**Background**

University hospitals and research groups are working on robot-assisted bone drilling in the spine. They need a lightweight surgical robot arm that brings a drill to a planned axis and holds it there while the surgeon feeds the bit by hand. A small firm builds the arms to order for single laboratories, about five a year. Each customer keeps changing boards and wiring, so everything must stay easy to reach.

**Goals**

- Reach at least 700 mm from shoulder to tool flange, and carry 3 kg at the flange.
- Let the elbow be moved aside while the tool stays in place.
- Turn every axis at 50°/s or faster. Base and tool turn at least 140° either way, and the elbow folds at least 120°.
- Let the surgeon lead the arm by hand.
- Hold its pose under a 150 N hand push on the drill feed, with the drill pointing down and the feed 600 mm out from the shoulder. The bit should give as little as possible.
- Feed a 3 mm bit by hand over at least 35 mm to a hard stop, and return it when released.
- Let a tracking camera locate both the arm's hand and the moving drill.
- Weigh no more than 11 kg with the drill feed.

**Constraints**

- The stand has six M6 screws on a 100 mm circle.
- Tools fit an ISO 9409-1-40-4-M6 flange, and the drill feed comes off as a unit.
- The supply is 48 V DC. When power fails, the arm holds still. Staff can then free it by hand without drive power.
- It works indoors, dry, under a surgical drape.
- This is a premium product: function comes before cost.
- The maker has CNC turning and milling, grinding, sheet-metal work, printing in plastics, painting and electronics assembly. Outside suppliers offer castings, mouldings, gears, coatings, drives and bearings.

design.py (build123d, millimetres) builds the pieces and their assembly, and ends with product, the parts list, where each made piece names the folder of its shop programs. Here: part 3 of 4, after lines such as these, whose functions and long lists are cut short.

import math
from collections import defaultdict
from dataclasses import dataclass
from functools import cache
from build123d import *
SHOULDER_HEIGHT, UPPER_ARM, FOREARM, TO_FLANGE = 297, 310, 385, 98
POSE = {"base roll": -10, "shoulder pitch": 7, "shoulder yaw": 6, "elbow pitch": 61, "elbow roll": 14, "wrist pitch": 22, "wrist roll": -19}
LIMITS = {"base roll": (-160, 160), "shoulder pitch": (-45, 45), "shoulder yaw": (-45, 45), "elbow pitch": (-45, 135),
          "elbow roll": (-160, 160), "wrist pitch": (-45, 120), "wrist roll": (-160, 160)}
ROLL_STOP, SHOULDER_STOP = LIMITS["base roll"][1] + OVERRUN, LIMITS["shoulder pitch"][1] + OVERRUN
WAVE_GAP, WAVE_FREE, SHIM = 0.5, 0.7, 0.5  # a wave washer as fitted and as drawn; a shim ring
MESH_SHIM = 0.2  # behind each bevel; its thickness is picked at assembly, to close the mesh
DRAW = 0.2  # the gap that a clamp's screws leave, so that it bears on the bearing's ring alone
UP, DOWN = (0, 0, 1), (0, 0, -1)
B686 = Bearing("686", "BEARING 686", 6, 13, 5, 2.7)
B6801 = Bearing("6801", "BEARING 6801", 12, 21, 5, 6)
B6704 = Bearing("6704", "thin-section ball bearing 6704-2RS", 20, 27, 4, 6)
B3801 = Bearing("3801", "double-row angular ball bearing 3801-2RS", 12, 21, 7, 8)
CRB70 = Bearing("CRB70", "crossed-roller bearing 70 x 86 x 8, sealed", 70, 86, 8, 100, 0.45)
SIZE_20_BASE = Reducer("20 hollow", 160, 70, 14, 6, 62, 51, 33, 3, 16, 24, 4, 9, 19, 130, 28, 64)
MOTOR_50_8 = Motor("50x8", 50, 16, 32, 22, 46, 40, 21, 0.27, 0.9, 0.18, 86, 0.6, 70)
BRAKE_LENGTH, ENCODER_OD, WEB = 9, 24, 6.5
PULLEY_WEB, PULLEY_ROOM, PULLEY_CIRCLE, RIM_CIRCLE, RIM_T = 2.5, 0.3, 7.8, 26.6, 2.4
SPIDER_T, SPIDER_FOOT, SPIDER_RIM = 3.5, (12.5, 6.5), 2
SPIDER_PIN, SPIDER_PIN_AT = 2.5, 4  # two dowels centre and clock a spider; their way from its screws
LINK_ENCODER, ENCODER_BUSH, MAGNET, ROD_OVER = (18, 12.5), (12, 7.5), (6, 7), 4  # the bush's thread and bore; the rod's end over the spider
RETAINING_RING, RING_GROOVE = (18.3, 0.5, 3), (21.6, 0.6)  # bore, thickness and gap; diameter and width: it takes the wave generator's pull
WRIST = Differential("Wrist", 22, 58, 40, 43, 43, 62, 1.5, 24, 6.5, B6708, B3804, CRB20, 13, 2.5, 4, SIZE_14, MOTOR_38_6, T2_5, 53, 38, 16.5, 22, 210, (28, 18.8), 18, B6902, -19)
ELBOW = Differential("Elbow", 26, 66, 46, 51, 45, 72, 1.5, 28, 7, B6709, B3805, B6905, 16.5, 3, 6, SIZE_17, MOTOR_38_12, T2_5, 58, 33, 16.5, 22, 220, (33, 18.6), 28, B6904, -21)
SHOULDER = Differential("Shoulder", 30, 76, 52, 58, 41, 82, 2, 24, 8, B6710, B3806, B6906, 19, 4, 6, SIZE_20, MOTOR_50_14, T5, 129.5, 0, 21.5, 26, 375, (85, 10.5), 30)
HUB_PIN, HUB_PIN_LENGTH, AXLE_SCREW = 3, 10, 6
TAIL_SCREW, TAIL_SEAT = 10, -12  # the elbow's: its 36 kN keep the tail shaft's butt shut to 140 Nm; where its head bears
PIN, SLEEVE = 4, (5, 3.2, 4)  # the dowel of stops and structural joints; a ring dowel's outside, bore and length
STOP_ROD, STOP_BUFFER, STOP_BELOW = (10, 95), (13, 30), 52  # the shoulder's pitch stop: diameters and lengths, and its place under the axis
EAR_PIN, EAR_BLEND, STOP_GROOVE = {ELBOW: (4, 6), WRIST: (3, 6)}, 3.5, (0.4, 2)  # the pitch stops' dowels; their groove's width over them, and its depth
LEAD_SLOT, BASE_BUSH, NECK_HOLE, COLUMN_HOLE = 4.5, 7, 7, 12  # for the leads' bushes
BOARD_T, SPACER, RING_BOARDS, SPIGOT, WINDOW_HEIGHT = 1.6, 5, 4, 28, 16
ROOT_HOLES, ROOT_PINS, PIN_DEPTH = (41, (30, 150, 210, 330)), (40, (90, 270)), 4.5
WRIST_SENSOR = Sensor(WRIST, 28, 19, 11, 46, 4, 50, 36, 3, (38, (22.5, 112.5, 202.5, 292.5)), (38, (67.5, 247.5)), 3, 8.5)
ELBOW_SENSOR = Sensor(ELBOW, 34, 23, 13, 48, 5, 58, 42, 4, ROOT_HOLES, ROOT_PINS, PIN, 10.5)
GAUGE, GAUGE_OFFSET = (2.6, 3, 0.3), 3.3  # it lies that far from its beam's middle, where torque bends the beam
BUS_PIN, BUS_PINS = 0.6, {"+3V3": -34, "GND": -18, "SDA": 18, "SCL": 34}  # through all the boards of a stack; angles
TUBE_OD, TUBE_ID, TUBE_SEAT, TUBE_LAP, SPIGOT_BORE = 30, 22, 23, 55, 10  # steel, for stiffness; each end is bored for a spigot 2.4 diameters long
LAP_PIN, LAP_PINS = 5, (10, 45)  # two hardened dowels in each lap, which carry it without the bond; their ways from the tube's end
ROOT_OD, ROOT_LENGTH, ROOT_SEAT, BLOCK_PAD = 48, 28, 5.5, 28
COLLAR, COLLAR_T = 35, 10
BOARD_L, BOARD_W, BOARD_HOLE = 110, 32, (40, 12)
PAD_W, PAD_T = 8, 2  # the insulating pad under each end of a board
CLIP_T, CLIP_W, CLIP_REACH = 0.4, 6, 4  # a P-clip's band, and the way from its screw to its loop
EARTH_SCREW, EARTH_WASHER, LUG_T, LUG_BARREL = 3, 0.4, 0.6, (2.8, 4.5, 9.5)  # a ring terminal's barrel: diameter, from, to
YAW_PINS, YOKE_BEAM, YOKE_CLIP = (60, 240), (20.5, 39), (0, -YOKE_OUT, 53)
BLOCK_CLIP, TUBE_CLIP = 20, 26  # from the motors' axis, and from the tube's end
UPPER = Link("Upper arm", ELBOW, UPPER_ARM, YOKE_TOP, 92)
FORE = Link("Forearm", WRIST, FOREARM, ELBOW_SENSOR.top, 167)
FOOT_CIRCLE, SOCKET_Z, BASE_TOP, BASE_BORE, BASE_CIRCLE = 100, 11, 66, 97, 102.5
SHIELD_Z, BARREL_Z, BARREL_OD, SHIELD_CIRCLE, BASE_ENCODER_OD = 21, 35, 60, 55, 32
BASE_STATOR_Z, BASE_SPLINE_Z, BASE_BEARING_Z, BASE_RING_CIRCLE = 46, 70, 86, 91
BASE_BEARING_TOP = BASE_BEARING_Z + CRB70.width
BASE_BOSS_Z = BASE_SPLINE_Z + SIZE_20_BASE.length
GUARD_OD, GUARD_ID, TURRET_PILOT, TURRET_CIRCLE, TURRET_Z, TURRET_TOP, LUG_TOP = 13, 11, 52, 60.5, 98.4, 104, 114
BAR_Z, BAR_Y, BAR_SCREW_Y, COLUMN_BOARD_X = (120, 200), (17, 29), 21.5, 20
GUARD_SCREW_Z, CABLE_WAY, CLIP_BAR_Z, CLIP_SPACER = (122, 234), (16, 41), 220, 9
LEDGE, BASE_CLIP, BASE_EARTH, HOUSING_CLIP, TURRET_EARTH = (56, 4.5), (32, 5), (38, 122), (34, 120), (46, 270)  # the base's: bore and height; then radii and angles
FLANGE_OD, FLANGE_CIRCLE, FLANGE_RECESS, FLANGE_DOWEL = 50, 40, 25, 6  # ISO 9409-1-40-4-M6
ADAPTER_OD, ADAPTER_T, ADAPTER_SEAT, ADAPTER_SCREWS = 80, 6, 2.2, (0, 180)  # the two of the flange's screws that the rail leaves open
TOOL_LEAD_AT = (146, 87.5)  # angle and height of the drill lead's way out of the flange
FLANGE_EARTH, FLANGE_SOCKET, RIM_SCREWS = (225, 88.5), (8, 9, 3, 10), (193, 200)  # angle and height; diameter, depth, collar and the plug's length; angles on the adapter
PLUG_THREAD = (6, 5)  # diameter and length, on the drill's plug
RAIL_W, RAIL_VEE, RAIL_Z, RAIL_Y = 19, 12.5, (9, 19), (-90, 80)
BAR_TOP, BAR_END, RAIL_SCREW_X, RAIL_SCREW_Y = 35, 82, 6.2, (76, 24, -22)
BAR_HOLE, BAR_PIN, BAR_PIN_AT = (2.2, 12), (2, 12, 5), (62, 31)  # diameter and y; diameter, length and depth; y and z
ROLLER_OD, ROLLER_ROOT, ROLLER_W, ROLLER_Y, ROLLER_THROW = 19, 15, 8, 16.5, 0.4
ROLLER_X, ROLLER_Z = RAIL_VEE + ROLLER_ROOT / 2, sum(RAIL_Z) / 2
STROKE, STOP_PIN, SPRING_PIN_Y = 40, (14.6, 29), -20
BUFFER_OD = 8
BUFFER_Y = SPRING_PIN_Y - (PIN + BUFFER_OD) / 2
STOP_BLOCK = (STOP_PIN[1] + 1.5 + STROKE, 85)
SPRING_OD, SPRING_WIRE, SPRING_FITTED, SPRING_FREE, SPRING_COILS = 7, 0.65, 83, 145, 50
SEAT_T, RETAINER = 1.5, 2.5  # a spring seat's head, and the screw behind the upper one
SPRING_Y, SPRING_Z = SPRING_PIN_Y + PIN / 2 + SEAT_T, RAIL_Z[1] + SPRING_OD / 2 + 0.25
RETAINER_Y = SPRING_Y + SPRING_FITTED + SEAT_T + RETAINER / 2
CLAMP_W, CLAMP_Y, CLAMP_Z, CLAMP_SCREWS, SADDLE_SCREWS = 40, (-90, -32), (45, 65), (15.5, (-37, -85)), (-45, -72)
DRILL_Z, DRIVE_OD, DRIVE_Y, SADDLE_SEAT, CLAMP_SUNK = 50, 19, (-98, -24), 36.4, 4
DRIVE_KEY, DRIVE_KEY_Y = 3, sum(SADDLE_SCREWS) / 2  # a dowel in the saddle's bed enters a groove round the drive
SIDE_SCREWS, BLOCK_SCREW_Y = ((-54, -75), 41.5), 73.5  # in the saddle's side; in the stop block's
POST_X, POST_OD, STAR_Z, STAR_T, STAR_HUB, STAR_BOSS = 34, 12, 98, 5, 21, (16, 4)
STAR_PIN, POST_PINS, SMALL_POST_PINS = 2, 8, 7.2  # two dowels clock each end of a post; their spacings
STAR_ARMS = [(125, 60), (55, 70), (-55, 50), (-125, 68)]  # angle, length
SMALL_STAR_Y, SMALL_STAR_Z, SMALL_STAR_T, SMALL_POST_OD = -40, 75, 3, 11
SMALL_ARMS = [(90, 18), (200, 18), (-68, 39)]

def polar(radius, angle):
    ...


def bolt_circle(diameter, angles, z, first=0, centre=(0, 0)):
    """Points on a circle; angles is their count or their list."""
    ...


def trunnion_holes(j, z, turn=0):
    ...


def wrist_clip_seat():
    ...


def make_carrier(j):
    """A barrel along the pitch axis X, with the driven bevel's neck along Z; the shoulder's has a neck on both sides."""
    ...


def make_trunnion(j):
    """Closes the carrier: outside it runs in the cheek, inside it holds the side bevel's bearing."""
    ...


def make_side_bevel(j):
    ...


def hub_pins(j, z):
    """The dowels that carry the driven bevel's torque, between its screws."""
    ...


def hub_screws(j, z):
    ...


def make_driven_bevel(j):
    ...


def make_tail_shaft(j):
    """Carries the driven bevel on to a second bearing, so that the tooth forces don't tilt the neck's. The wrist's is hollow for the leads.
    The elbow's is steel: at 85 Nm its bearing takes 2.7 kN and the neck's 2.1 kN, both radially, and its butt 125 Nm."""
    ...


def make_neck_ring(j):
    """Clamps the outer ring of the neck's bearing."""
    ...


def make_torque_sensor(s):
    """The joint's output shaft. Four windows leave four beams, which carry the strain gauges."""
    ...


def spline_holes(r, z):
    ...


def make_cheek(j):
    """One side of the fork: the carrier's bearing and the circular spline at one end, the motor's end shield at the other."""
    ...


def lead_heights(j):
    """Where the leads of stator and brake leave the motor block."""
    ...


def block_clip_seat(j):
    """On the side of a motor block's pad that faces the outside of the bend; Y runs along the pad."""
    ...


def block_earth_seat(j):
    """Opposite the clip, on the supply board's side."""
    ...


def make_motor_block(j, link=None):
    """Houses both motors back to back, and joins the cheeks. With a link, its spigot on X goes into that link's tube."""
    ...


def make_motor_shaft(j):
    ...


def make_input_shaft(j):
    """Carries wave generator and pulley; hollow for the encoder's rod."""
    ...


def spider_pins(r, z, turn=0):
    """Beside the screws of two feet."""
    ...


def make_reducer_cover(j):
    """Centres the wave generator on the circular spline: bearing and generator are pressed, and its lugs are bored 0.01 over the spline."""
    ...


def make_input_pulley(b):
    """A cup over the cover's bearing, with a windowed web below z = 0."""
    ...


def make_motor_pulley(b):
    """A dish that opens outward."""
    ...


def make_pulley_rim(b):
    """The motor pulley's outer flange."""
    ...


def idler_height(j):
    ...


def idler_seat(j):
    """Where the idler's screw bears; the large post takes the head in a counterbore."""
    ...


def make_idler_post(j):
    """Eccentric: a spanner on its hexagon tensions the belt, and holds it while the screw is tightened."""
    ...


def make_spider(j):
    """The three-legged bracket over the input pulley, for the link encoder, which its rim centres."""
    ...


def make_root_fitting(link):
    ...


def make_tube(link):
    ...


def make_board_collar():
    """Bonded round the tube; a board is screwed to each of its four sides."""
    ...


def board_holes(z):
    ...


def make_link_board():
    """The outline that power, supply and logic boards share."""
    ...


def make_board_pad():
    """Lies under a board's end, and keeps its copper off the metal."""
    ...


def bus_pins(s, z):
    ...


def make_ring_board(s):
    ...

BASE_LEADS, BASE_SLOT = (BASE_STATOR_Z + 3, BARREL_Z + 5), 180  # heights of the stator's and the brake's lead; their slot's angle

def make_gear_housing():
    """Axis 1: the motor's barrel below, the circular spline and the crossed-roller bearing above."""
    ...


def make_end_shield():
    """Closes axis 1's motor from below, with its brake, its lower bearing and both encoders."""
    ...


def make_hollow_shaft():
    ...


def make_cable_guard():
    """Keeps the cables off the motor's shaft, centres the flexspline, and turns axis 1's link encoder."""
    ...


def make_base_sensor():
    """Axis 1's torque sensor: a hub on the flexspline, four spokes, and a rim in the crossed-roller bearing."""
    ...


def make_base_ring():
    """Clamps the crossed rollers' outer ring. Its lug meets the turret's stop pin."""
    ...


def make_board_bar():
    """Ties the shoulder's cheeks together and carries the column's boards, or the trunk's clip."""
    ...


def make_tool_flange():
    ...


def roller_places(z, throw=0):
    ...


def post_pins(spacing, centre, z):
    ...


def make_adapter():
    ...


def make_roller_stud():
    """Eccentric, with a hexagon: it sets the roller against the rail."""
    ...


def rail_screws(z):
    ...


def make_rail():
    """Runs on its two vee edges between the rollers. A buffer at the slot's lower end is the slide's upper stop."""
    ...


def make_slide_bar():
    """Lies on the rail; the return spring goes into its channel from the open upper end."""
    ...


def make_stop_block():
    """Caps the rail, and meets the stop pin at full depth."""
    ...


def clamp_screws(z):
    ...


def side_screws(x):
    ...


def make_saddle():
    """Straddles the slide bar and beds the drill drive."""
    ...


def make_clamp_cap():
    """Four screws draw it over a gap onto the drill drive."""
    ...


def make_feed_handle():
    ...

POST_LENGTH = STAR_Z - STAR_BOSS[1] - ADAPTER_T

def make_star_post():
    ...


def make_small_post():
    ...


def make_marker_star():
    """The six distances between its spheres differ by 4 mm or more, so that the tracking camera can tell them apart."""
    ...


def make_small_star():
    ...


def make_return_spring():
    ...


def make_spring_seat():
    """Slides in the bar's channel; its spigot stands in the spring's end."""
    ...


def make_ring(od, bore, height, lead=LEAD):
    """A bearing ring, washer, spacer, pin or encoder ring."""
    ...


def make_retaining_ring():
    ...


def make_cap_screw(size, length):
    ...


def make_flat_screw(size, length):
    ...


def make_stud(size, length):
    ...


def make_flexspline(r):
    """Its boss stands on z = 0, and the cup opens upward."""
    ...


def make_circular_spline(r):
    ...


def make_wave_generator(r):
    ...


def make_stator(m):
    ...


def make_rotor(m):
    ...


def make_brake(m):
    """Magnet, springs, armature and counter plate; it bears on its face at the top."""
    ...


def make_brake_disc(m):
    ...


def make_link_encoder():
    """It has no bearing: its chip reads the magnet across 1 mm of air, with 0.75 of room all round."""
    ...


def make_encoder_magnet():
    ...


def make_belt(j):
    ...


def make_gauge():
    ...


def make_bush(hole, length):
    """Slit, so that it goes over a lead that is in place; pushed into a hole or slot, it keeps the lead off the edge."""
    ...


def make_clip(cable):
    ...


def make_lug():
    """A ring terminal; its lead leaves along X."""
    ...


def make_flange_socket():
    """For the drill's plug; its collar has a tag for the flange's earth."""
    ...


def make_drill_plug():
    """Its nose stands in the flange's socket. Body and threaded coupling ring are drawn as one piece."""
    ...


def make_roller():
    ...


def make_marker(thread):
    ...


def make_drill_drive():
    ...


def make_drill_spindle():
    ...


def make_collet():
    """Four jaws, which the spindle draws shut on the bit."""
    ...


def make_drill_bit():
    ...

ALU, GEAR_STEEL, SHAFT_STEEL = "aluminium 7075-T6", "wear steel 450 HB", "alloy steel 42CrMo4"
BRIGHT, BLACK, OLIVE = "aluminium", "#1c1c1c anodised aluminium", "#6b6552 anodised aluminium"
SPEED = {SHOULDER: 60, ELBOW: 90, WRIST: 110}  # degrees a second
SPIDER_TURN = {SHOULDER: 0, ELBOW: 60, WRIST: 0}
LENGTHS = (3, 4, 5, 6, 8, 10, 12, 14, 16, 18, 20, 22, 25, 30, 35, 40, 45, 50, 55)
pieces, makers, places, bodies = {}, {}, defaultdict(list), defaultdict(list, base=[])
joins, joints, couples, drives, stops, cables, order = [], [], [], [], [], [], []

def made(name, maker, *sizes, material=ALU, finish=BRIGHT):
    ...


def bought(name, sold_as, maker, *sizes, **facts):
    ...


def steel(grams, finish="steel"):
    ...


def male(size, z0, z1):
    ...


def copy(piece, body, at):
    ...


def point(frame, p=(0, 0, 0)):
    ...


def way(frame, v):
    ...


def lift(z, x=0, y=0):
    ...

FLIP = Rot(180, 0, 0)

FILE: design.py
class Steps(list):
    """An order of assembly. Ways are given in the frame that it is made with."""

    def __init__(self, frame):
        super().__init__()
        self.frame = frame

    def put(self, names, source=UP, travel=40, frame=None):
        step = {"put": [names] if isinstance(names, str) else list(names)}
        self.append({**step, "from": way(frame or self.frame, source), "travel": travel} if self else step)
        return names

    def fit(self, piece, body, at, source=UP, travel=40, join=None, frame=None):
        """Places a copy and puts it in; join is (the other copy, how)."""
        name = self.put(copy(piece, body, (frame or self.frame) * at), source, travel, frame)
        if join:
            joins.append([name, *join])
        return name

    def group(self, name, steps, source=UP, travel=60, frame=None):
        step = {"put": ["@" + name]}
        self.extend([{"group": name, "steps": list(steps)}, {**step, "from": way(frame or self.frame, source), "travel": travel} if self else step])

    def screws(self, body, points, source, size, grip, room, countersunk_head=False, frame=None):
        """The longest stock screws that pass grip and use no more than room of the thread. All are class 12.9 in zinc flake, set with thread locker."""
        length = max(n for n in LENGTHS if n <= grip + room + 1e-6)
        label, standard, maker = ("Flat screw", "ISO10642", make_flat_screw) if countersunk_head else ("Screw", "ISO4762", make_cap_screw)
        piece = bought(f"{label} M{size:g}x{length}", f"{standard} M{size:g}x{length}", maker, size, length, finish="zinc steel")
        return self.put([copy(piece, body, (frame or self.frame) * Plane(p, z_dir=source).location) for p in points], source, length + 2, frame)

    def bush(self, host, body, hole, at, source, frame=None, length=2):
        piece = bought(f"Cable bush {hole:g}x{length:g}", f"slit silicone grommet {hole:g} x {length:g}", make_bush, hole, length, material="silicone", finish="black rubber", grams=0.1)
        self.fit(piece, body, Plane(at, z_dir=source).location, source, length + 2, (host, "press"), frame)

    def clip(self, body, cable, frame, room=4.5):
        """A P-clip and its screw: it takes a cable's pull off the plugs."""
        self.fit(clip_piece(cable), body, Pos(), UP, 10, frame=frame)
        self.screws(body, [(0, 0, 2 * CLIP_T)], UP, 2.5, 2 * CLIP_T, room, frame=frame)

    def earth(self, body, name, room=5):
        """An earth lead's ring terminal on a screw of its own; a serrated washer bites into the bare spot under it."""
        frame, grip = EARTH_AT[name], EARTH_WASHER + LUG_T
        self.fit(bought("Earth washer", "serrated lock washer DIN 6798 A 3.2", make_ring, 6, 3.2, EARTH_WASHER, 0, material="spring steel", finish="zinc steel", grams=0.06), body, Pos(), UP, 10, frame=frame)
        self.fit(bought("Earth lug", "crimp ring terminal M3 for 0.75 mm2, tinned", make_lug, material="copper", finish="nickel", grams=0.3), body, lift(EARTH_WASHER), UP, 10, frame=frame)
        self.screws(body, [(0, 0, grip)], UP, EARTH_SCREW, grip, room, frame=frame)

    def dowels(self, host, body, diameter, length, points, source=UP, frame=None):
        """Hardened dowels, pressed into host; points are their outer ends."""
        for p in points:
            self.fit(hard_dowel(diameter, length), body, Plane(p, z_dir=source).location * lift(-length), source, length + 2, (host, "press"), frame)

    def bearing(self, b, at, outer_body, inner_body, source=UP, travel=30, frame=None):
        """Gives the outer and the inner ring."""
        race = b.bore + b.inner_share * (b.od - b.bore)
        rings = ((bought(f"Bearing {b.name} outer", b.sold_as, make_ring, b.od, race + 0.5, b.width, **steel(0.65 * b.grams)), outer_body),
                 (bought(f"Bearing {b.name} inner", b.sold_as, make_ring, race, b.bore, b.width, **steel(0.35 * b.grams)), inner_body))
        return self.put([copy(piece, body, (frame or self.frame) * at) for piece, body in rings], source, travel, frame)


def pressed(rings, housing, shaft):
    joins.extend([ring, other, "press"] for ring, other in zip(rings, (housing, shaft)) if other)


def hinge(name, on, moves, frame, axis=UP, at=(0, 0, 0)):
    joint = {"name": name, "type": "hinge", "on": on, "moves": moves, "at": point(frame, at), "axis": way(frame, axis)}
    joints.append({**joint, "range": [limit - POSE[name] for limit in LIMITS[name]]} if name in POSE else joint)


def end_stops(name, angle, *pairs, middle=0):
    """The copies that meet at the lower and the upper end; one pair serves for both."""
    stops.extend({"joint": name, "at": middle + sense * angle - POSE[name], "between": list(pair)} for sense, pair in zip((-1, 1), pairs * 2))


def last(piece, back=0):
    return f"{piece}-{len(places[piece]) - back}"


def reducer_pieces(r):
    sold_as = f"strain wave reducer, flat component set, size {r.name}, {r.ratio}:1"
    return (bought(f"Flexspline {r.name}", sold_as, make_flexspline, r, **steel(0.2 * r.grams)),
            bought(f"Circular spline {r.name}", sold_as, make_circular_spline, r, **steel(0.45 * r.grams, "blackened steel")),
            bought(f"Wave generator {r.name}", sold_as, make_wave_generator, r, **steel(0.35 * r.grams)))


def motor_pieces(m):
    sold_as = f"frameless servo motor {m.name}, 48 V, {m.rated} Nm, {m.peak} Nm peak, {m.per_amp} Nm/A"
    return (bought(f"Stator {m.name}", sold_as, make_stator, m, **steel(0.78 * m.grams, "copper")),
            bought(f"Rotor {m.name}", sold_as, make_rotor, m, **steel(0.22 * m.grams, "blackened steel")))


def brake_pieces(m):
    size = f"{m.brake_od}x{m.brake_shaft}" + " twin" * m.twin
    sold_as = f"spring-applied safety brake {size}, {m.brake_torque} Nm, 48 V 3 W"
    return (bought(f"Brake {size}", sold_as, make_brake, m, **steel(0.88 * m.brake_grams, "blackened steel")),
            bought(f"Brake disc {size}", sold_as, make_brake_disc, m, **steel(0.12 * m.brake_grams)))


def encoder_pieces(od, bore):
    return (bought(f"Encoder head {od}x{bore}", f"read head {od} mm for a magnetic encoder ring, 3.3 V", make_ring, od, od - 5.4, 3, material="plastic", finish="green plastic", grams=1.5),
            bought(f"Encoder ring {od}x{bore}", f"magnetic encoder ring {od - 6} x {bore}", make_ring, od - 6, bore, 2.4, **steel(2, "blackened steel")))


def mesh_shim(j):
    bore = j.neck_bearing.bore
    return bought(f"Mesh shim {bore}", f"precision shim ring {bore} x {j.hub} x {MESH_SHIM}, from a set in steps of 0.01", make_ring, j.hub, bore + 0.05, MESH_SHIM, 0, **steel(0.2))


def clip_piece(cable):
    return bought(f"Cable clip {cable:g}", f"stainless P-clip for {cable:g} mm, M2.5", make_clip, cable, **steel(0.6, "stainless steel"))


def dowel(diameter, length):
    return bought(f"Dowel {diameter}x{length}", f"ISO2338 {diameter}x{length}", make_ring, diameter, 0, length)


def hard_dowel(diameter, length):
    return bought(f"Hard dowel {diameter}x{length}", f"hardened dowel pin ISO 8734 {diameter} x {length}", make_ring, diameter, 0, length, material="bearing steel 100Cr6", finish="steel", grams=round(diameter ** 2 * length / 162, 1))


def wave_washer(b):
    """Presses a motor's floating bearing, and takes up the play between its seats."""
    return bought(f"Wave washer {b.name}", f"wave spring washer for bearing {b.name}", make_ring, b.od - 0.2, b.od - 3.2, WAVE_FREE, 0, material="stainless spring steel 301", finish="stainless steel", grams=0.2, flexible=True)


GAUGE_PIECE = bought("Strain gauge", "foil strain gauge bridge, 350 ohm", make_gauge, material="plastic", finish="#b9772a plastic")
SHEAR_GAUGE = bought("Shear gauge", "foil shear gauge, two grids at +-45 degrees, 350 ohm", make_gauge, material="plastic", finish="#b9772a plastic")
SPACER_PIECE = bought("Board spacer", "brass spacer M2 x 5", make_ring, 3.6, 2.2, SPACER, 0, material="brass", finish="gold", grams=0.3)
POWER, SUPPLY, COLUMN_SUPPLY, LOGIC = (made(f"{kind} board", make_link_board, material="FR4", finish="#173d1c plastic") for kind in ("Power", "Supply", "Column supply", "Logic"))
RING_BOARD = {s: made(f"{s.joint.name} ring board", make_ring_board, s, material="FR4", finish="#142e17 plastic") for s in (WRIST_SENSOR, ELBOW_SENSOR)}

COLUMN = Rot(0, 0, POSE["base roll"])
AT_SHOULDER = COLUMN * lift(SHOULDER_HEIGHT)
SHOULDER_CARRIER = AT_SHOULDER * Rot(POSE["shoulder pitch"] - 90, 0, 0)
UPPER_FRAME = SHOULDER_CARRIER * Rot(0, 0, POSE["shoulder yaw"]) * Rot(90, 0, 0)
AT_ELBOW = UPPER_FRAME * lift(UPPER_ARM)
ELBOW_CARRIER = AT_ELBOW * Rot(POSE["elbow pitch"], 0, 0)
FORE_FRAME = ELBOW_CARRIER * Rot(0, 0, POSE["elbow roll"])
AT_WRIST = FORE_FRAME * lift(FOREARM)
WRIST_CARRIER = AT_WRIST * Rot(POSE["wrist pitch"], 0, 0)
HAND = WRIST_CARRIER * Rot(0, 0, POSE["wrist roll"])
TOOL = HAND * lift(TO_FLANGE)
SIDES = (("right", 1), ("left", -1))
TRUNK_CLIP, THIN_CLIP, SMALL_CLIP = 5, 3.5, 2.8  # the clips' bores


def side_frame(j, at, side):
    """Z outward along the pitch axis, X toward the motor."""
    return at * Plane((0, 0, 0), x_dir=(0, *polar(1, j.lean - 90)), z_dir=(side, 0, 0)).location


def tube_frame(link, frame):
    return frame * lift(link.start) * Rot(-link.slant, 0, 0)


def link_board_frame(link, frame, angle):
    """A board's underside over the collars: X along the tube, Z outward at that angle from the link's X. The right one is turned end for end."""
    return tube_frame(link, frame) * Plane((*polar(COLLAR / 2 + PAD_T, angle), link.boards_at), x_dir=UP if angle else DOWN, z_dir=(*polar(1, angle), 0)).location


def column_board_frame(x, y):
    return COLUMN * Plane((x * COLUMN_BOARD_X, y * (BAR_Y[1] + PAD_T), sum(BAR_Z) / 2), x_dir=UP, z_dir=(0, y, 0)).location


def block_frame(link, frame):
    """A link's motor block: Z along the motors, X toward the tube."""
    return side_frame(link.joint, frame * lift(link.length), 1) * lift(0, link.joint.centres) * Rot(0, 0, -link.block_turn)


def on_floor(place, z, turn, normal=UP):
    """At a radius and an angle, with X turned that far from the radius."""
    return Plane((*polar(*place), z), x_dir=(*polar(1, place[1] + turn), 0), z_dir=normal).location

# The clips, each with its screw on Z and its cable along Y. The elbow's hangs from a screw of the neck ring, the end shield's from one of its own.
CLIP_AT = {"base": on_floor(BASE_CLIP, LEDGE[1], 180),
           "housing": on_floor(HOUSING_CLIP, BASE_TOP - 4, 180, DOWN),
           "shield": on_floor((SHIELD_CIRCLE / 2, 135), BARREL_Z - 4, 0, DOWN),
           "column": COLUMN * Plane((COLUMN_BOARD_X - BOARD_HOLE[1], -BAR_Y[1] - CLIP_SPACER, CLIP_BAR_Z), x_dir=(-1, 0, 0), z_dir=(0, -1, 0)).location,
           "yoke": UPPER_FRAME * Plane(YOKE_CLIP, x_dir=(-1, 0, 0), z_dir=(0, -1, 0)).location,
           "Upper arm": block_frame(UPPER, UPPER_FRAME) * block_clip_seat(ELBOW).location,
           "elbow": ELBOW_CARRIER * Plane((0, ELBOW.neck_circle / 2, ELBOW.neck_top + 3 + 2 * CLIP_T), x_dir=(0, -1, 0), z_dir=DOWN).location,
           "tube": tube_frame(FORE, FORE_FRAME) * Plane((-TUBE_OD / 2, 0, ROOT_LENGTH + TUBE_CLIP), x_dir=(0, 1, 0), z_dir=(-1, 0, 0)).location * Rot(0, 0, -55),
           "Forearm": block_frame(FORE, FORE_FRAME) * block_clip_seat(WRIST).location,
           "wrist": WRIST_CARRIER * wrist_clip_seat().location}
# The earth points, each with its screw on Z and its lead along X.
EARTH_AT = {"base": on_floor(BASE_EARTH, LEDGE[1], -122),
            "column": COLUMN * on_floor(TURRET_EARTH, TURRET_TOP, 90),
            "Upper arm": block_frame(UPPER, UPPER_FRAME) * block_earth_seat(ELBOW).location,
            "Forearm": block_frame(FORE, FORE_FRAME) * block_earth_seat(WRIST).location,
            "hand": HAND * Rot(0, 0, FLANGE_EARTH[0]) * Plane((FLANGE_OD / 2, 0, FLANGE_EARTH[1]), x_dir=(0, -1, 0), z_dir=(1, 0, 0)).location}


def gauges(steps, body, host, spots, piece=GAUGE_PIECE):
    for at, normal, along in spots:
        steps.fit(piece, body, Plane(at, x_dir=along, z_dir=normal).location, normal, 3, (host, "glue"))


def gauge_height(s, beam):
    """Opposite beams are gauged at their upper ends, the others at their lower: the difference is the torque, free of side, axial and tilting loads."""
    return s.window_z + GAUGE_OFFSET * (-1) ** beam


def pin_hub(steps, j, body, hub):
    steps.dowels(hub, body, HUB_PIN, HUB_PIN_LENGTH, hub_pins(j, j.hub_top - HUB_PIN_LENGTH / 2), DOWN)


def board_stack(steps, s, body, z, count, sense, turn=0, frame=None):
    """Ring boards on spacers, built out from the face at z. Gold pins carry the bus from board to board, and are soldered at the rim."""
    frame, boards = (frame or steps.frame) * Rot(0, 0, turn), []
    for _ in range(count):
        steps.put([copy(SPACER_PIECE, body, frame * Pos(*p)) for p in bolt_circle(s.board_circle, 2, z - SPACER * (sense < 0))], (0, 0, sense), 8, frame)
        z += sense * (SPACER + BOARD_T)
        boards.append(steps.fit(RING_BOARD[s], body, lift(z - BOARD_T * (sense > 0)), (0, 0, sense), 60, frame=frame))
    steps.screws(body, bolt_circle(s.board_circle, 2, z), (0, 0, sense), 2, count * (SPACER + BOARD_T), 3.7, frame=frame)
    if count > 1:
        length = math.ceil(count * (SPACER + BOARD_T) - SPACER + 1.5)
        pin = bought(f"Bus pin {length}", f"gold-plated stacking pin {BUS_PIN} x {length}", make_ring, BUS_PIN, 0, length, 0, material="brass", finish="gold", grams=round(length / 400, 2))
        pins = steps.put([copy(pin, body, frame * Pos(*p)) for p in bus_pins(s, z + sense * 0.8 - length * (sense > 0))], (0, 0, sense), length, frame)
        joins.extend([pin, board, "solder"] for pin in pins for board in boards)


# ---------------------------------------------------------------- assembly: a differential
def carrier_unit(j, frame, turn, carrier_body, link, output, sensor):
    """The carrier with its three bevels and their bearings. Gives the steps, and each side's bevel frame, encoder rod and main bearing."""
    key, steps, out = j.name.lower(), Steps(frame), frame * Rot(0, 0, POSE[turn])
    carrier = steps.fit(made(f"{j.name} carrier", make_carrier, j), carrier_body, Pos())
    unit = Steps(out)
    driven = unit.fit(made(f"{j.name} driven bevel", make_driven_bevel, j, material=GEAR_STEEL, finish="blackened steel"), output, Pos())
    if sensor:
        unit.dowels(driven, output, PIN, 8, [(0, j.stop_reach, j.stop_z)], (0, 1, 0))
        end_stops(turn, ROLL_STOP, (last(hard_dowel(PIN, 8)), carrier))
    unit.fit(mesh_shim(j), output, lift(j.neck0 - MESH_SHIM), UP, 10)
    steps.extend([{"group": f"{key} driven bevel", "steps": list(unit)}, {"put": [f"@{key} driven bevel"], "path": [way(frame, (0, 0, 1 - j.pitch_r)), way(frame, (60, 0, 0))]}])
    rings = steps.bearing(j.neck_bearing, lift(j.neck0), carrier_body, output)
    pressed(rings, carrier, driven)
    if sensor:
        steps.fit(made(f"{j.name} neck ring", make_neck_ring, j), carrier_body, Pos())
        heads = bolt_circle(j.neck_circle, 6, j.neck_top + 3, 30)
        if j is ELBOW:
            steps.put(copy(clip_piece(TRUNK_CLIP), carrier_body, CLIP_AT["elbow"]), UP, 10)
            heads[1] = (*heads[1][:2], j.neck_top + 3 + 2 * CLIP_T)
        steps.screws(carrier_body, heads, UP, j.neck_screw, 3, 5)
        unit = Steps(out)
        tail = unit.fit(made(f"{j.name} tail shaft", make_tail_shaft, j, **({"material": SHAFT_STEEL, "finish": "nickel"} if j is ELBOW else {})), output, Pos())
        pressed(unit.bearing(j.tail_bearing, lift(j.tail_end), carrier_body, output, DOWN), None, tail)
        if j is WRIST:
            unit.bush(tail, output, NECK_HOLE, (0, 0, j.tail_end), DOWN)
        steps.group(f"{key} tail shaft", unit, DOWN)
        if j is ELBOW:
            steps.screws(output, [(0, 0, TAIL_SEAT)], DOWN, TAIL_SCREW, j.floor - TAIL_SEAT, j.hub_top - j.floor)
        stack = Steps(out)
        cage = stack.fit(made(f"{j.name} torque sensor", make_torque_sensor, sensor), output, Pos())
        pin_hub(stack, j, output, cage)
        stack.dowels(cage, output, sensor.pin, 8, bolt_circle(*sensor.pins, sensor.top + 4))
        for k in range(4):
            beam = Rot(0, 0, 90 * k)
            gauges(stack, output, cage, [(point(beam, (sensor.window / 2, sensor.wall, gauge_height(sensor, k))), way(beam, (-1, 0, 0)), way(beam, (0, 1, 0)))])
        board_stack(stack, sensor, output, sensor.flange0, RING_BOARDS, -1)
        steps.group(f"{key} sensor", stack)
        if j is WRIST:
            steps.screws(output, hub_screws(j, j.hub_seat), UP, j.hub_screw, j.hub_seat - j.floor, 9, frame=out)
            steps.clip(carrier_body, THIN_CLIP, CLIP_AT["wrist"])
        else:
            steps.screws(output, hub_screws(j, j.hub_seat), UP, j.hub_screw, j.hub_seat - j.hub_top, 6, frame=out)
    else:
        pressed(steps.bearing(j.neck_bearing, lift(-j.neck1), carrier_body, output, DOWN), carrier, None)
    sides = {}
    for label, side in SIDES:
        axis, body = frame * Plane((0, 0, 0), x_dir=UP, z_dir=(side, 0, 0)).location, f"{key} {label} bevel"
        geared, clocked, unit = axis * Rot(0, 0, 180 / j.teeth - POSE[turn]), axis * Rot(0, 0, -side * j.trunnion_turn), Steps(axis)
        trunnion = unit.fit(made(f"{j.name} trunnion", make_trunnion, j), carrier_body, Pos(), frame=clocked)
        if j in EAR_PIN:
            unit.dowels(trunnion, carrier_body, *EAR_PIN[j], [(-j.ear_r, 0, j.half + EAR_PIN[j][1])], frame=clocked)
        rings = unit.bearing(j.side_bearing, lift(j.side0), carrier_body, body, DOWN)
        unit.fit(mesh_shim(j), body, lift(j.side0 - MESH_SHIM), DOWN, 10)
        bevel = unit.fit(made(f"{j.name} side bevel", make_side_bevel, j, material=GEAR_STEEL, finish="blackened steel"), body, Pos(), DOWN, frame=geared)
        pressed(rings, trunnion, bevel)
        end = j.cover1 + j.spider_height + ROD_OVER
        rod = min(n for n in LENGTHS if n >= end - j.back)  # through the whole bevel
        rod = unit.fit(dowel(3, rod), body, lift(end - rod), UP, 20, (bevel, "glue"))
        steps.group(f"{key} {label} trunnion", unit, frame=axis)
        steps.screws(carrier_body, trunnion_holes(j, j.main0 - 0.5), UP, 3, 3.5, 4.5, True, clocked)
        sides[side] = (geared, rod, steps.bearing(j.main_bearing, lift(j.main0), link, carrier_body, frame=axis, travel=60))
        pressed(sides[side][-1], None, trunnion)
        hinge(body, carrier_body, body, axis)
        couples.append({"follows": body, "drive": turn, "ratio": -1, "between": [bevel, driven]})
    return steps, sides


def board_bars(steps):
    """Between the shoulder's cheeks. Their screws go in before the idlers, which cover some of them."""
    bars = [(y, z) for z in BAR_Z for y in (1, -1)] + [(-1, CLIP_BAR_Z)]
    for y, z in bars:
        steps.fit(made("Board bar", make_board_bar), "column", lift(z) * Rot(0, 0, 90 - 90 * y), (0, y, 0), frame=COLUMN)
    for x in (1, -1):
        steps.screws("column", [(x * SHOULDER.cheek1, y * BAR_SCREW_Y, z) for y, z in bars], (x, 0, 0), 3, 6, 6, frame=COLUMN)


def differential(j, at, carrier_frame, pitch, turn, link, output, sensor=None, tube=None):
    """A whole coupled joint, built on the bench. Gives its steps and its motor block."""
    key, carrier_body, c, r, m, b = j.name.lower(), f"{j.name.lower()} carrier", j.centres, j.reducer, j.motor, j.belt
    hinge(pitch, link, carrier_body, at, (1, 0, 0))
    hinge(turn, carrier_body, output, carrier_frame)
    steps, sides = carrier_unit(j, carrier_frame, turn, carrier_body, link, output, sensor)
    frames = {side: side_frame(j, at, side) for _, side in SIDES}

    motors, drive_parts, outward = Steps(frames[1]), {}, 1 if tube else -1
    block = motors.fit(made(f"{j.name} motor block", make_motor_block, j, tube), link, lift(0, c) * Rot(0, 0, -tube.block_turn if tube else 0))
    sleeve = bought("Ring dowel", "hardened ring dowel {} x {} x {}".format(*SLEEVE), make_ring, *SLEEVE, **steel(0.4))
    for _, side in SIDES:
        motors.fit(wave_washer(B686), link, lift(0.5, c), UP, 50, frame=frames[side])
        drive_parts[side] = [motors.fit(motor_pieces(m)[0], link, lift(WEB, c), UP, 50, (block, "glue"), frames[side])]
        for p in j.dowelled:
            motors.fit(sleeve, link, Pos(*p, j.cheek0 - SLEEVE[2] / 2), UP, 8, (block, "press"), frames[side])

    # Rotor, brake and encoder are built on their shaft and into the cheek in the open; the cheek then goes on as a motor's end shield does.
    for label, side in SIDES:
        frame, body = frames[side], f"{key} {label} motor"
        rotor, first = Steps(frame * lift(0, c)), 0 if j is SHOULDER else 60
        shaft = rotor.fit(made(f"{j.name} motor shaft", make_motor_shaft, j, material=SHAFT_STEEL, finish="nickel"), body, Pos())
        drive_parts[side].append(rotor.fit(motor_pieces(m)[1], body, lift(WEB), UP, 60, (shaft, "glue")))
        pressed(rotor.bearing(B686, lift(0.5 + WAVE_GAP), link, body, DOWN), None, shaft)
        brake_at = rotor.frame * lift(j.spigot - BRAKE_LENGTH)
        pair = rotor.put([copy(brake_pieces(m)[0], link, brake_at * Rot(0, 0, first)), copy(brake_pieces(m)[1], body, brake_at)])
        joins.append([pair[1], shaft, "glue"])
        head, wheel = encoder_pieces(ENCODER_OD, m.brake_shaft)
        rotor.fit(wheel, body, lift(j.motor_bearing0 - 3), join=(shaft, "glue"))
        unit = Steps(frame)
        cheek = unit.fit(made(f"{j.name} cheek", make_cheek, j), link, Pos())
        pressed(unit.bearing(B6801, lift(j.motor_bearing0, c), link, body, DOWN), cheek, shaft)
        unit.fit(head, link, lift(j.motor_bearing0 - 3, c), DOWN, join=(cheek, "glue"))
        unit.group(f"{key} {label} rotor", rotor, DOWN)
        unit.screws(link, bolt_circle(m.brake_circle, 3, j.spigot - 5, first, (c, 0)), DOWN, 2, 5, 3.2)
        steps.group(f"{key} {label} cheek", unit, travel=70, frame=frame)
        pressed(sides[side][-1], cheek, None)
        if side == 1:
            steps.group(f"{key} motors", motors, DOWN, 130, frame)
        steps.screws(link, [(c + u, v, j.cheek1) for u, v in j.lugs], UP, 3, 6, 8, frame=frame)
        for z in lead_heights(j):
            steps.bush(block, link, LEAD_SLOT, (c + outward * j.block_radius, 0, z), (outward, 0, 0), frame, j.block_radius - m.od / 2)
    if tube:
        steps.clip(link, TRUNK_CLIP if j is ELBOW else THIN_CLIP, CLIP_AT[tube.name])
        steps.earth(link, tube.name)
        end_stops(pitch, j.swing, (last(hard_dowel(*EAR_PIN[j])), cheek), middle=j.mid_pitch)
    else:  # the carrier's necks meet a buffered rod between the cheeks
        (rod_d, rod_length), (od, length) = STOP_ROD, STOP_BUFFER
        piece = bought("Stop sleeve", f"polyurethane tube {od} x {rod_d} x {length}, 95 Shore A", make_ring, od, rod_d - 0.3, length, material="rubber", finish="black rubber", grams=2)
        buffer = steps.fit(piece, link, lift(-length / 2, STOP_BELOW), (0, 1, 0), frame=frames[1])
        rod = steps.fit(hard_dowel(*STOP_ROD), link, lift(-rod_length / 2, STOP_BELOW), UP, 100, (buffer, "press"), frames[1])
        joins.extend([rod, last(f"{j.name} cheek", back), "glue"] for back in (0, 1))
        end_stops(pitch, SHOULDER_STOP, (last(f"{j.name} carrier"), buffer))
        board_bars(steps)

    for (label, side), axis_name in zip(SIDES, (pitch, turn)):
        frame, (geared, rod, _) = frames[side], sides[side]
        gear, shaft_body, motor_body, idler_body = (f"{key} {label} {part}" for part in ("bevel", "input", "motor", "idler"))
        cup, spline, plug = reducer_pieces(r)
        flexspline = steps.fit(cup, gear, lift(j.hub_end), UP, 50, frame=geared)
        steps.screws(gear, bolt_circle(r.boss_circle, r.boss_count, j.hub_end + r.boss_t), UP, r.boss_screw, r.boss_t, 5.5, frame=geared)
        steps.fit(spline, link, lift(j.hub_end), frame=frame)
        unit = Steps(frame)  # the shaft is pressed home on the bench, with its bearing's inner ring on an anvil
        cover = unit.fit(made(f"{j.name} reducer cover", make_reducer_cover, j), link, Rot(0, 0, SPIDER_TURN[j]))
        outer, inner = unit.bearing(B3801, lift(j.input_bearing0), link, shaft_body, DOWN)
        piece = bought("Retaining ring", f"single-turn retaining ring without lugs for a {B3801.od} mm bore, {RETAINING_RING[1]} thick", make_retaining_ring,
                       material="spring steel", finish="blackened steel", grams=0.4, flexible=True)
        unit.fit(piece, link, lift(j.input_bearing0 - RETAINING_RING[1]), DOWN, 10, (cover, "snap"))
        shaft = unit.fit(made(f"{j.name} input shaft", make_input_shaft, j, material=SHAFT_STEEL, finish="nickel"), shaft_body, Pos(), DOWN)
        pressed((outer, inner), cover, shaft)
        generator = unit.fit(plug, shaft_body, lift(j.hub_end), DOWN, 20, (shaft, "press"))
        unit.dowels(cover, link, SPIDER_PIN, 6, spider_pins(r, j.cover1 + 2.5, SPIDER_TURN[j]))
        gap = round(j.belt1 + PULLEY_ROOM - j.input_bearing0 - B3801.width, 1)  # through this spacer the pulley's screws clamp the inner ring
        unit.fit(bought(f"Pulley spacer {gap:g}", f"ground steel spacer 15 x 12 x {gap:g}", make_ring, 14.8, B3801.bore + 0.05, gap, **steel(0.5 * gap)), shaft_body, lift(j.belt1 + PULLEY_ROOM - gap))
        steps.group(f"{key} {label} cover", unit, frame=frame)
        steps.screws(link, spline_holes(r, j.cover1 - 2.8), UP, 3, 1.2 + r.rim, j.spline0 - j.main1 - 0.6, frame=frame)

        small = steps.fit(made(f"Motor pulley {b.name}", make_motor_pulley, b), motor_body, lift(j.belt0 - PULLEY_ROOM, c), frame=frame)
        steps.screws(motor_body, bolt_circle(PULLEY_CIRCLE, 3, j.belt0 - PULLEY_ROOM, 0, (c, 0)), UP, 2, PULLEY_WEB - 1, 4.5, frame=frame)
        large = steps.fit(made(f"Input pulley {b.name}", make_input_pulley, b), shaft_body, lift(j.belt1 + PULLEY_ROOM) * FLIP, frame=frame)
        steps.screws(shaft_body, bolt_circle(PULLEY_CIRCLE, 3, j.belt1 + PULLEY_ROOM + PULLEY_WEB), UP, 2, PULLEY_WEB - 1, 4.5, frame=frame)
        belt = copy(bought(f"{j.name} belt", f"timing belt {b.width} {b.name}/{j.belt_length}", make_belt, j, material="rubber", finish="#8e3a3a rubber", grams=round(j.belt_length * b.width * b.pitch / 1700, 1)),
                    link, frame * (lift(j.belt0) if side == 1 else lift(j.belt1) * FLIP))
        steps.append({"put": [belt], "in_place": "wound"})  # it is endless, and is laid over the pulleys before rim and idler
        steps.fit(made(f"Pulley rim {b.name}", make_pulley_rim, b), motor_body, lift(j.belt1 + PULLEY_ROOM, c), frame=frame)
        steps.screws(motor_body, bolt_circle(RIM_CIRCLE, 6, j.belt1 + PULLEY_ROOM + RIM_T - 1.6, 0, (c, 0)), UP, 1.6, RIM_T - 1.6, 3.2, frame=frame)
        idler_at, height = frame * Pos(j.idler[0], side * j.idler[1], j.cheek1), idler_height(j)
        post = steps.fit(made(f"{j.name} idler post", make_idler_post, j), link, Pos(), frame=idler_at)
        idler = steps.bearing(b.idler, lift(height), idler_body, link, frame=idler_at)
        pressed(idler, None, post)
        if j is not SHOULDER:
            steps.fit(bought("Washer M3", "ISO7089 M3", make_ring, 7, 3.2, 0.5, 0, finish="zinc steel"), link, lift(height + b.idler.width, b.throw), frame=idler_at)
        steps.screws(link, [(b.throw, 0, idler_seat(j))], UP, b.idler_screw, idler_seat(j), 5.9, frame=idler_at)

        top = j.cover1 + j.spider_height
        piece = bought("Link encoder rotor", "encoder magnet 6 mm in a push-on cap for a 3 mm shaft", make_encoder_magnet, material="acetal (POM)", finish="black plastic", grams=0.4)
        steps.fit(piece, gear, lift(top + ROD_OVER), UP, 10, (rod, "press"), frame)
        steps.fit(made(f"{j.name} spider", make_spider, j, finish=BLACK), link, lift(j.cover1) * Rot(0, 0, SPIDER_TURN[j]), frame=frame)
        steps.screws(link, bolt_circle(r.circle, 3, top, SPIDER_TURN[j]), UP, 2.5, j.spider_height, 3.8, frame=frame)
        piece = bought("Link encoder", "bearingless on-axis magnetic absolute encoder 18 mm, bush M12 x 1, 3.3 V", make_link_encoder,
                       material="plastic", finish="#161616 plastic", grams=7, threads=male(ENCODER_BUSH[0], 0, -SPIDER_T))
        steps.fit(piece, link, lift(top), UP, 20, frame=frame)

        hinge(shaft_body, link, shaft_body, frame)
        hinge(motor_body, link, motor_body, frame, at=(c, 0, 0))
        hinge(idler_body, link, idler_body, idler_at)
        couples.extend([{"follows": shaft_body, "drive": pitch if side == 1 else gear, "ratio": -r.ratio, "between": [generator, flexspline], "unit": True},
                        {"follows": motor_body, "drive": shaft_body, "between": [small, large], "belt": belt},
                        {"follows": idler_body, "drive": shaft_body, "between": [idler[0], large], "belt": belt, "crossed": b.idler_sense < 0}])
        # Both motors share the load of either axis, and the ratings are their sum, for one axis at a time; each axis names one of them
        drives.append({"joint": axis_name, "by": drive_parts[side], "rated": 2 * r.rated, "peak": 2 * r.peak, "speed": SPEED[j], "brake": True, "with": turn if side == 1 else pitch})
    return steps, block


# ---------------------------------------------------------------- assembly: axis 1, column, links and tool
def base_unit():
    r, m, rotor, stator1 = SIZE_20_BASE, MOTOR_50_8, "base motor", BASE_STATOR_Z + MOTOR_50_8.length
    hinge("base roll", "base", "column", Pos())
    hinge(rotor, "base", rotor, Pos())
    steps = Steps(Pos())
    housing = steps.fit(made("Gear housing", make_gear_housing), "base", Pos())
    rings = steps.bearing(B6704, lift(stator1 + 1), "base", rotor, DOWN, 40)
    stator = steps.fit(motor_pieces(m)[0], "base", lift(BASE_STATOR_Z), DOWN, 40, (housing, "glue"))
    turning = Steps(Pos())
    shaft = turning.fit(made("Hollow shaft", make_hollow_shaft, material=SHAFT_STEEL, finish="nickel"), rotor, Pos())
    magnets = turning.fit(motor_pieces(m)[1], rotor, lift(BASE_STATOR_Z), DOWN, 40, (shaft, "glue"))
    brake_at = lift(BARREL_Z + 1.5 + BRAKE_LENGTH)
    pair = turning.put([copy(brake_pieces(m)[0], "base", brake_at * Rot(0, 0, 90) * FLIP), copy(brake_pieces(m)[1], rotor, brake_at * FLIP)], DOWN)
    joins.append([pair[1], shaft, "glue"])
    head, wheel = encoder_pieces(BASE_ENCODER_OD, m.brake_shaft)
    turning.fit(wheel, rotor, lift(30.6), DOWN, join=(shaft, "glue"))
    unit = Steps(Pos())
    shield = unit.fit(made("End shield", make_end_shield), "base", Pos())
    unit.fit(wave_washer(B6704), "base", lift(26 - WAVE_GAP))
    pressed(unit.bearing(B6704, lift(26), "base", rotor), None, shaft)
    unit.fit(head, "base", lift(30), join=(shield, "glue"))
    unit.group("base rotor", turning)
    unit.screws("base", bolt_circle(m.brake_circle, 3, BARREL_Z + 6.5, 90), UP, 2, 5, 5)
    steps.group("end shield", unit, DOWN)
    pressed(rings, housing, shaft)
    steps.put(copy(clip_piece(SMALL_CLIP), "base", CLIP_AT["shield"]), DOWN, 10)
    heads = bolt_circle(SHIELD_CIRCLE, 4, BARREL_Z - 4, 45)
    heads[1] = point(CLIP_AT["shield"], (0, 0, 2 * CLIP_T))
    steps.screws("base", heads, DOWN, 2.5, 4, 4)
    steps.clip("base", THIN_CLIP, CLIP_AT["housing"])
    for z in BASE_LEADS:
        steps.bush(housing, "base", BASE_BUSH, (*polar(BARREL_OD / 2, BASE_SLOT), z), (*polar(1, BASE_SLOT), 0))
    cup, spline, plug = reducer_pieces(r)
    generator = steps.fit(plug, rotor, lift(BASE_BOSS_Z) * FLIP, join=(shaft, "press"))
    steps.fit(spline, "base", lift(BASE_BOSS_Z) * FLIP)
    steps.screws("base", spline_holes(r, BASE_SPLINE_Z + r.rim), UP, 3, r.rim, 4)
    unit = Steps(COLUMN)
    sensor = unit.fit(made("Base torque sensor", make_base_sensor), "column", Pos())
    gauges(unit, "column", sensor, [((u * 21, 0, BASE_BOSS_Z + 6), UP, (0, 1, 0)) for u in (1, -1)], SHEAR_GAUGE)  # on the spokes' middle lines, where torque is pure shear
    pressed(unit.bearing(CRB70, lift(BASE_BEARING_Z), "base", "column"), housing, sensor)
    flexspline = unit.fit(cup, "column", lift(BASE_BOSS_Z) * FLIP, DOWN)
    unit.screws("column", bolt_circle(r.boss_circle, r.boss_count, BASE_BOSS_Z - r.boss_t), DOWN, r.boss_screw, r.boss_t, 5)
    guard = unit.fit(made("Cable guard", make_cable_guard), "column", Pos(), DOWN, 30, (sensor, "glue"))
    steps.group("base output", unit, UP, 90)
    head, wheel = encoder_pieces(BASE_ENCODER_OD, GUARD_OD)
    steps.fit(wheel, "column", lift(SHIELD_Z + 0.5), DOWN, join=(guard, "glue"))
    steps.fit(head, "base", lift(SHIELD_Z + 0.5), DOWN, join=(shield, "glue"))
    steps.bush(guard, "column", GUARD_ID, (0, 0, SHIELD_Z - 1), DOWN)
    steps.fit(made("Base bearing ring", make_base_ring), "base", Pos())
    steps.screws("base", bolt_circle(BASE_RING_CIRCLE, 8, BASE_BEARING_TOP + 1.2), UP, 2.5, 1.2 + DRAW, 5)
    couples.append({"follows": rotor, "drive": "base roll", "ratio": -r.ratio, "between": [generator, flexspline], "unit": True})
    drives.append({"joint": "base roll", "by": [stator, magnets], "rated": r.rated, "peak": r.peak, "speed": 60, "brake": True})
    return steps


def fix_board(steps, piece, body, frame):
    pad = made("Board pad", make_board_pad, material="PA12", finish="black plastic")
    steps.put([copy(pad, body, frame * Rot(0, 0, turn) * lift(-PAD_T, BOARD_HOLE[0])) for turn in (0, 180)], UP, 20, frame)
    steps.fit(piece, body, Pos(), frame=frame, travel=20)
    steps.screws(body, board_holes(BOARD_T), UP, 2.5, BOARD_T + PAD_T, 4.4, frame=frame)


LINK_BOARDS = {"power": (POWER, 90), "supply": (SUPPLY, -90), 1: (LOGIC, 0), -1: (LOGIC, 180)}
COLUMN_BOARDS = {"power": (POWER, -1, 1), "base power": (POWER, 1, 1), "supply": (COLUMN_SUPPLY, 1, -1), "logic": (LOGIC, -1, -1)}


def add_link(steps, link, frame, body, joint_steps, block, flange_t):
    """Root fitting, tube and boards, and the next joint on the tube's end."""
    along, key = tube_frame(link, frame), link.name.lower()
    root = steps.fit(made(f"{link.name} root", make_root_fitting, link), body, lift(link.start) * Rot(-link.slant, 0, 0), frame=frame)
    steps.screws(body, bolt_circle(*ROOT_HOLES, link.start + ROOT_SEAT), UP, 4, ROOT_SEAT, flange_t, frame=frame)
    unit = Steps(along)
    tube = unit.fit(made(f"{link.name} tube", make_tube, link, material="structural steel S355", finish="#2b2926 paint"), body, lift(ROOT_LENGTH))
    for end in (-1, 1):
        unit.fit(made("Board collar", make_board_collar, finish=BLACK), body, lift(link.boards_at + end * BOARD_HOLE[0]) * Rot(90 - 90 * end, 0, 0), (0, 0, end), 130, (tube, "glue"))
    steps.group(f"{key} tube", unit, travel=TUBE_LAP + 20, frame=along)
    steps.group(f"{key} joint", joint_steps, travel=TUBE_LAP + 20, frame=along)
    for host, end, sense in ((root, ROOT_LENGTH, 1), (block, link.span - BLOCK_PAD, -1)):
        joins.append([tube, host, "glue"])
        steps.dowels(tube, body, LAP_PIN, TUBE_OD, [(0, -TUBE_OD / 2, end + sense * at) for at in LAP_PINS], (0, -1, 0), along)
        joins.extend([last(hard_dowel(LAP_PIN, TUBE_OD), back), host, "press"] for back in (0, 1))
    for piece, angle in LINK_BOARDS.values():
        fix_board(steps, piece, body, link_board_frame(link, frame, angle))
    if link is FORE:
        steps.clip(body, TRUNK_CLIP, CLIP_AT["tube"], 3.2)


def marker_spheres(steps, body, arms, centre, z, thread):
    piece = bought(f"Marker M3x{thread}", f"reflective marker sphere 12 mm on a post M3 x {thread}", make_marker, thread, material="plastic", finish="#a9a6a0 plastic", grams=1.5, threads=male(3, 0, -thread))
    steps.put([copy(piece, body, steps.frame * Pos(centre[0] + polar(length, angle)[0], centre[1] + polar(length, angle)[1], z)) for angle, length in arms], UP, 10)

def slide_unit():
    """What the surgeon feeds by hand: rail, bar, clamp, drill drive and the three-marker array."""
    steps, along_y = Steps(TOOL), Rot(-90, 0, 0)
    rail = steps.fit(made("Rail", make_rail, material="stainless steel 303", finish="#6b6552 stainless steel"), "slide", Pos())
    piece = bought("Slide buffer", f"polyurethane buffer {BUFFER_OD} x 10, 90 Shore A", make_ring, BUFFER_OD, 0, RAIL_Z[1] - RAIL_Z[0], material="rubber", finish="black rubber", grams=0.6)
    buffer = steps.fit(piece, "slide", Pos(0, BUFFER_Y, RAIL_Z[0]), join=(rail, "press"))
    bar = steps.fit(made("Slide bar", make_slide_bar, finish="#77725f anodised aluminium"), "slide", Pos())
    steps.dowels(bar, "slide", *BAR_PIN[:2], [(BAR_PIN[2] - BAR_PIN[1] - RAIL_W / 2, *BAR_PIN_AT)], (-1, 0, 0))
    steps.screws("slide", rail_screws(BAR_TOP - 2.5), UP, 2.5, BAR_TOP - 2.5 - RAIL_Z[1], 5)
    block = steps.fit(made("Stop block", make_stop_block, finish=OLIVE), "slide", Pos(), (0, 1, 0))
    steps.screws("slide", [(0, STOP_BLOCK[1], ROLLER_Z)], (0, 1, 0), 3, STOP_BLOCK[1] - RAIL_Y[1], 5, True)
    steps.screws("slide", [(RAIL_VEE - 0.5 + 5, BLOCK_SCREW_Y, ROLLER_Z)], (1, 0, 0), 2, 0, 5)  # its tip bears, and its head stands clear
    steps.fit(bought("Stud M5x16", "ISO4026 M5x16", make_stud, 5, 16), "slide", Pos(0, RAIL_Y[0] - 8, ROLLER_Z) * Rot(90, 0, 0), (0, -1, 0))
    steps.fit(made("Feed handle", make_feed_handle, finish=OLIVE), "slide", Pos(0, RAIL_Y[0], ROLLER_Z) * Rot(90, 0, 0), (0, -1, 0))
    saddle = steps.fit(made("Saddle", make_saddle, finish="#a08d70 anodised aluminium"), "slide", Pos())
    steps.screws("slide", [(0, y, SADDLE_SEAT) for y in SADDLE_SCREWS], UP, 4, SADDLE_SEAT - BAR_TOP, 8)
    steps.screws("slide", side_screws(CLAMP_W / 2 - 2), (1, 0, 0), 2, 0, 4)
    steps.dowels(saddle, "slide", DRIVE_KEY, 6, [(0, DRIVE_KEY_Y, DRILL_Z - DRIVE_OD / 2 + 1.3)])
    at, sold_as = TOOL * Pos(0, DRIVE_Y[0], DRILL_Z) * along_y, "brushless drill motor 19 mm with gearhead, collet, driver and plug, 48 V 1.5 A, 0.3 Nm"
    drive = steps.put([copy(bought("Drill drive", sold_as, make_drill_drive, material="aluminium", finish="#2a4a7c paint", grams=75), "slide", at),
                       copy(bought("Drill spindle", sold_as, make_drill_spindle, **steel(7)), "drill", at),
                       copy(bought("Drill collet", sold_as, make_collet, material="spring steel", finish="steel", grams=1, flexible=True), "drill", at)])
    cap = steps.fit(made("Clamp cap", make_clamp_cap, finish=OLIVE), "slide", Pos())
    steps.screws("slide", clamp_screws(CLAMP_Z[1] - CLAMP_SUNK), UP, 3, CLAMP_Z[1] - CLAMP_SUNK - CLAMP_Z[0], 4.5)
    joins.append([drive[0], cap, "clamp"])
    steps.fit(bought("Drill bit", "surgical twist drill 3 x 115", make_drill_bit, **steel(6, "stainless steel")), "drill", Pos(), DOWN, 20, (drive[2], "clamp"), at)
    unit = Steps(TOOL)
    post = unit.fit(made("Small post", make_small_post, material="stainless steel 303", finish="stainless steel"), "slide", Pos(0, SMALL_STAR_Y, CLAMP_Z[1]))
    unit.dowels(post, "slide", STAR_PIN, 16, post_pins(SMALL_POST_PINS, (0, SMALL_STAR_Y), SMALL_STAR_Z + SMALL_STAR_T))
    steps.group("small post", unit)
    steps.fit(made("Small star", make_small_star), "slide", Pos(0, SMALL_STAR_Y, SMALL_STAR_Z))
    steps.screws("slide", [(0, SMALL_STAR_Y, SMALL_STAR_Z + SMALL_STAR_T)], UP, 3, SMALL_STAR_Z + SMALL_STAR_T - CLAMP_Z[1], 5)
    marker_spheres(steps, "slide", SMALL_ARMS, (0, SMALL_STAR_Y), SMALL_STAR_Z + SMALL_STAR_T, SMALL_STAR_T)
    joints.append({"name": "feed", "type": "slide", "on": "hand", "moves": "slide", "at": point(TOOL, (0, 0, ROLLER_Z)), "axis": way(TOOL, (0, -1, 0)), "range": [0, STROKE]})
    hinge("drill", "slide", "drill", at)
    drives.append({"joint": "drill", "by": drive[:2], "rated": 0.3, "peak": 0.6, "speed": 6000})
    return steps, rail, buffer, block


def tool_unit():
    """The whole drill slide, built and set on the bench. Gives its steps and its spring."""
    steps = Steps(TOOL)
    adapter = steps.fit(made("Adapter", make_adapter, finish="#3a352d anodised aluminium"), "hand", Pos())
    stop = steps.fit(hard_dowel(3, 22), "hand", Pos(*STOP_PIN, 0), join=(adapter, "press"))
    pin = steps.fit(hard_dowel(PIN, 26), "hand", Pos(0, SPRING_PIN_Y, 0), join=(adapter, "press"))
    for angle in RIM_SCREWS:
        steps.screws("hand", [(*polar(ADAPTER_OD / 2, angle), ADAPTER_T / 2)], (*polar(1, angle), 0), 2, 0, 4)
    unit, rail, buffer, block = slide_unit()
    steps.group("slide", unit)
    stops.extend([{"joint": "feed", "at": 0, "between": [buffer, pin]}, {"joint": "feed", "at": STROKE, "between": [block, stop]}])
    sold_as, z = "vee guide roller 8 x 19 x 8", ROLLER_Z - ROLLER_W / 2
    for k, (x, y, _) in enumerate(roller_places(0), 1):
        at, body, unit = TOOL * Pos(x, y, z) * Rot(0, 0, 180 * (y < 0)), f"roller {k}", Steps(TOOL)
        unit.fit(made("Roller stud", make_roller_stud, material="stainless steel 303", finish="stainless steel"), "hand", Pos(), frame=at)
        rings = unit.put([copy(bought("Roller", sold_as, make_roller, **steel(8)), body, at), copy(bought("Roller inner ring", sold_as, make_ring, 11.6, 8, ROLLER_W, **steel(3)), "hand", at)], DOWN)
        unit.fit(bought("Roller spacer", "steel spacer 10 x 5.3 x 4", make_ring, 10, 5.3, z - ADAPTER_T, **steel(1.8)), "hand", Pos(0, ROLLER_THROW, ADAPTER_T - z), DOWN, frame=at)
        steps.group(body, unit, (math.copysign(1, x), math.copysign(1, y), 0), 30)
        steps.screws("hand", [(0, ROLLER_THROW, ROLLER_W + 5)], UP, 5, z - ADAPTER_T + ROLLER_W + 5, ADAPTER_T, frame=at)
        hinge(body, "hand", body, at)
        couples.append({"follows": body, "drive": "feed", "between": [rings[0], rail], "friction": True})

    # A rod pushes spring and seats down the open channel, and the screw goes in behind them.
    plunger, along_y = made("Spring seat", make_spring_seat, material="acetal (POM)", finish="black plastic"), Pos(0, SPRING_Y, SPRING_Z) * Rot(-90, 0, 0)
    steps.fit(plunger, "hand", along_y, (0, 1, 0), 110)
    spring = steps.fit(made("Return spring", make_return_spring, material="spring steel", finish="steel"), "slide", along_y, (0, 1, 0), 110)
    steps.fit(plunger, "slide", along_y * lift(SPRING_FITTED) * FLIP, (0, 1, 0), 30)
    steps.screws("slide", [(0, RETAINER_Y, BAR_TOP - 2.5)], UP, RETAINER, BAR_TOP - 2.5 - RAIL_Z[1], 5)

    unit = Steps(TOOL * lift(ADAPTER_T, POST_X))
    post = unit.fit(made("Star post", make_star_post), "hand", Pos())
    unit.dowels(post, "hand", STAR_PIN, 8, post_pins(POST_PINS, (0, 0), -3), DOWN)
    unit.dowels(post, "hand", STAR_PIN, 8, post_pins(POST_PINS, (0, 0), POST_LENGTH + 3))
    steps.group("star post", unit)
    steps.screws("hand", [(POST_X, 0, 0)], DOWN, 4, ADAPTER_T, 9, True)
    unit = Steps(TOOL)
    unit.fit(made("Marker star", make_marker_star, finish="#343a3f anodised aluminium"), "hand", Pos(POST_X, 0, STAR_Z))
    marker_spheres(unit, "hand", STAR_ARMS, (POST_X, 0), STAR_Z + STAR_T, STAR_T)
    steps.group("star", unit)
    steps.screws("hand", [(POST_X, 0, STAR_Z + STAR_T - 2)], UP, 4, STAR_T - 2 + STAR_BOSS[1], 9)
    return steps, spring


def add_tool(steps):
    """The flange, and the drill slide on it: spigot and dowel locate it, and it comes off whole by two screws."""
    s, (angle, z) = WRIST_SENSOR, TOOL_LEAD_AT
    flange = steps.fit(made("Tool flange", make_tool_flange, finish="#9c2f35 anodised aluminium"), "hand", Pos(), frame=HAND)
    steps.screws("hand", bolt_circle(*s.holes, s.top + 6), UP, s.screw, 6, s.flange_t, frame=HAND)
    out = (*polar(1, angle), 0)
    steps.fit(bought("Flange socket", "panel socket 8 mm with M6 x 1 coupling thread, 5 contacts, earth closes first, 48 V 2 A", make_flange_socket, **steel(3, "chrome"),
                     threads=[{**male(PLUG_THREAD[0], FLANGE_SOCKET[2], -5)[0], "male": False}]),
              "hand", Plane((*polar(FLANGE_OD / 2, angle), z), z_dir=out).location, out, 20, (flange, "glue"), HAND)
    steps.earth("hand", "hand")
    steps.fit(dowel(FLANGE_DOWEL, 10), "hand", Pos(*polar(FLANGE_CIRCLE / 2, -45), -7), UP, 20, (flange, "press"), TOOL)
    unit, spring = tool_unit()
    steps.group("drill slide", unit, frame=TOOL)
    steps.screws("hand", bolt_circle(FLANGE_CIRCLE, ADAPTER_SCREWS, ADAPTER_SEAT), UP, 6, ADAPTER_SEAT, 7.8, frame=TOOL)
    steps[-1] = {"put": steps[-1]["put"], "path": [way(TOOL, (0, 0, 50)), way(TOOL, (0, 120, 0))]}  # they come in under the star
    steps.fit(bought("Drill plug", "cable plug with M6 x 1 coupling ring for the 8 mm panel socket, 5 contacts", make_drill_plug, **steel(4, "chrome"), threads=male(PLUG_THREAD[0], 0, -PLUG_THREAD[1])),
              "hand", Plane((*polar(FLANGE_OD / 2 + FLANGE_SOCKET[2], angle), z), z_dir=out).location, out, 20, frame=HAND)
    return {"springs": [{"copy": spring, "from": ["hand", point(TOOL, (0, SPRING_Y, SPRING_Z))], "to": ["slide", point(TOOL, (0, SPRING_Y + SPRING_FITTED, SPRING_Z))]}],
            "tools": [{"on": flange, "at": point(TOOL), "payload_kg": 3}]}
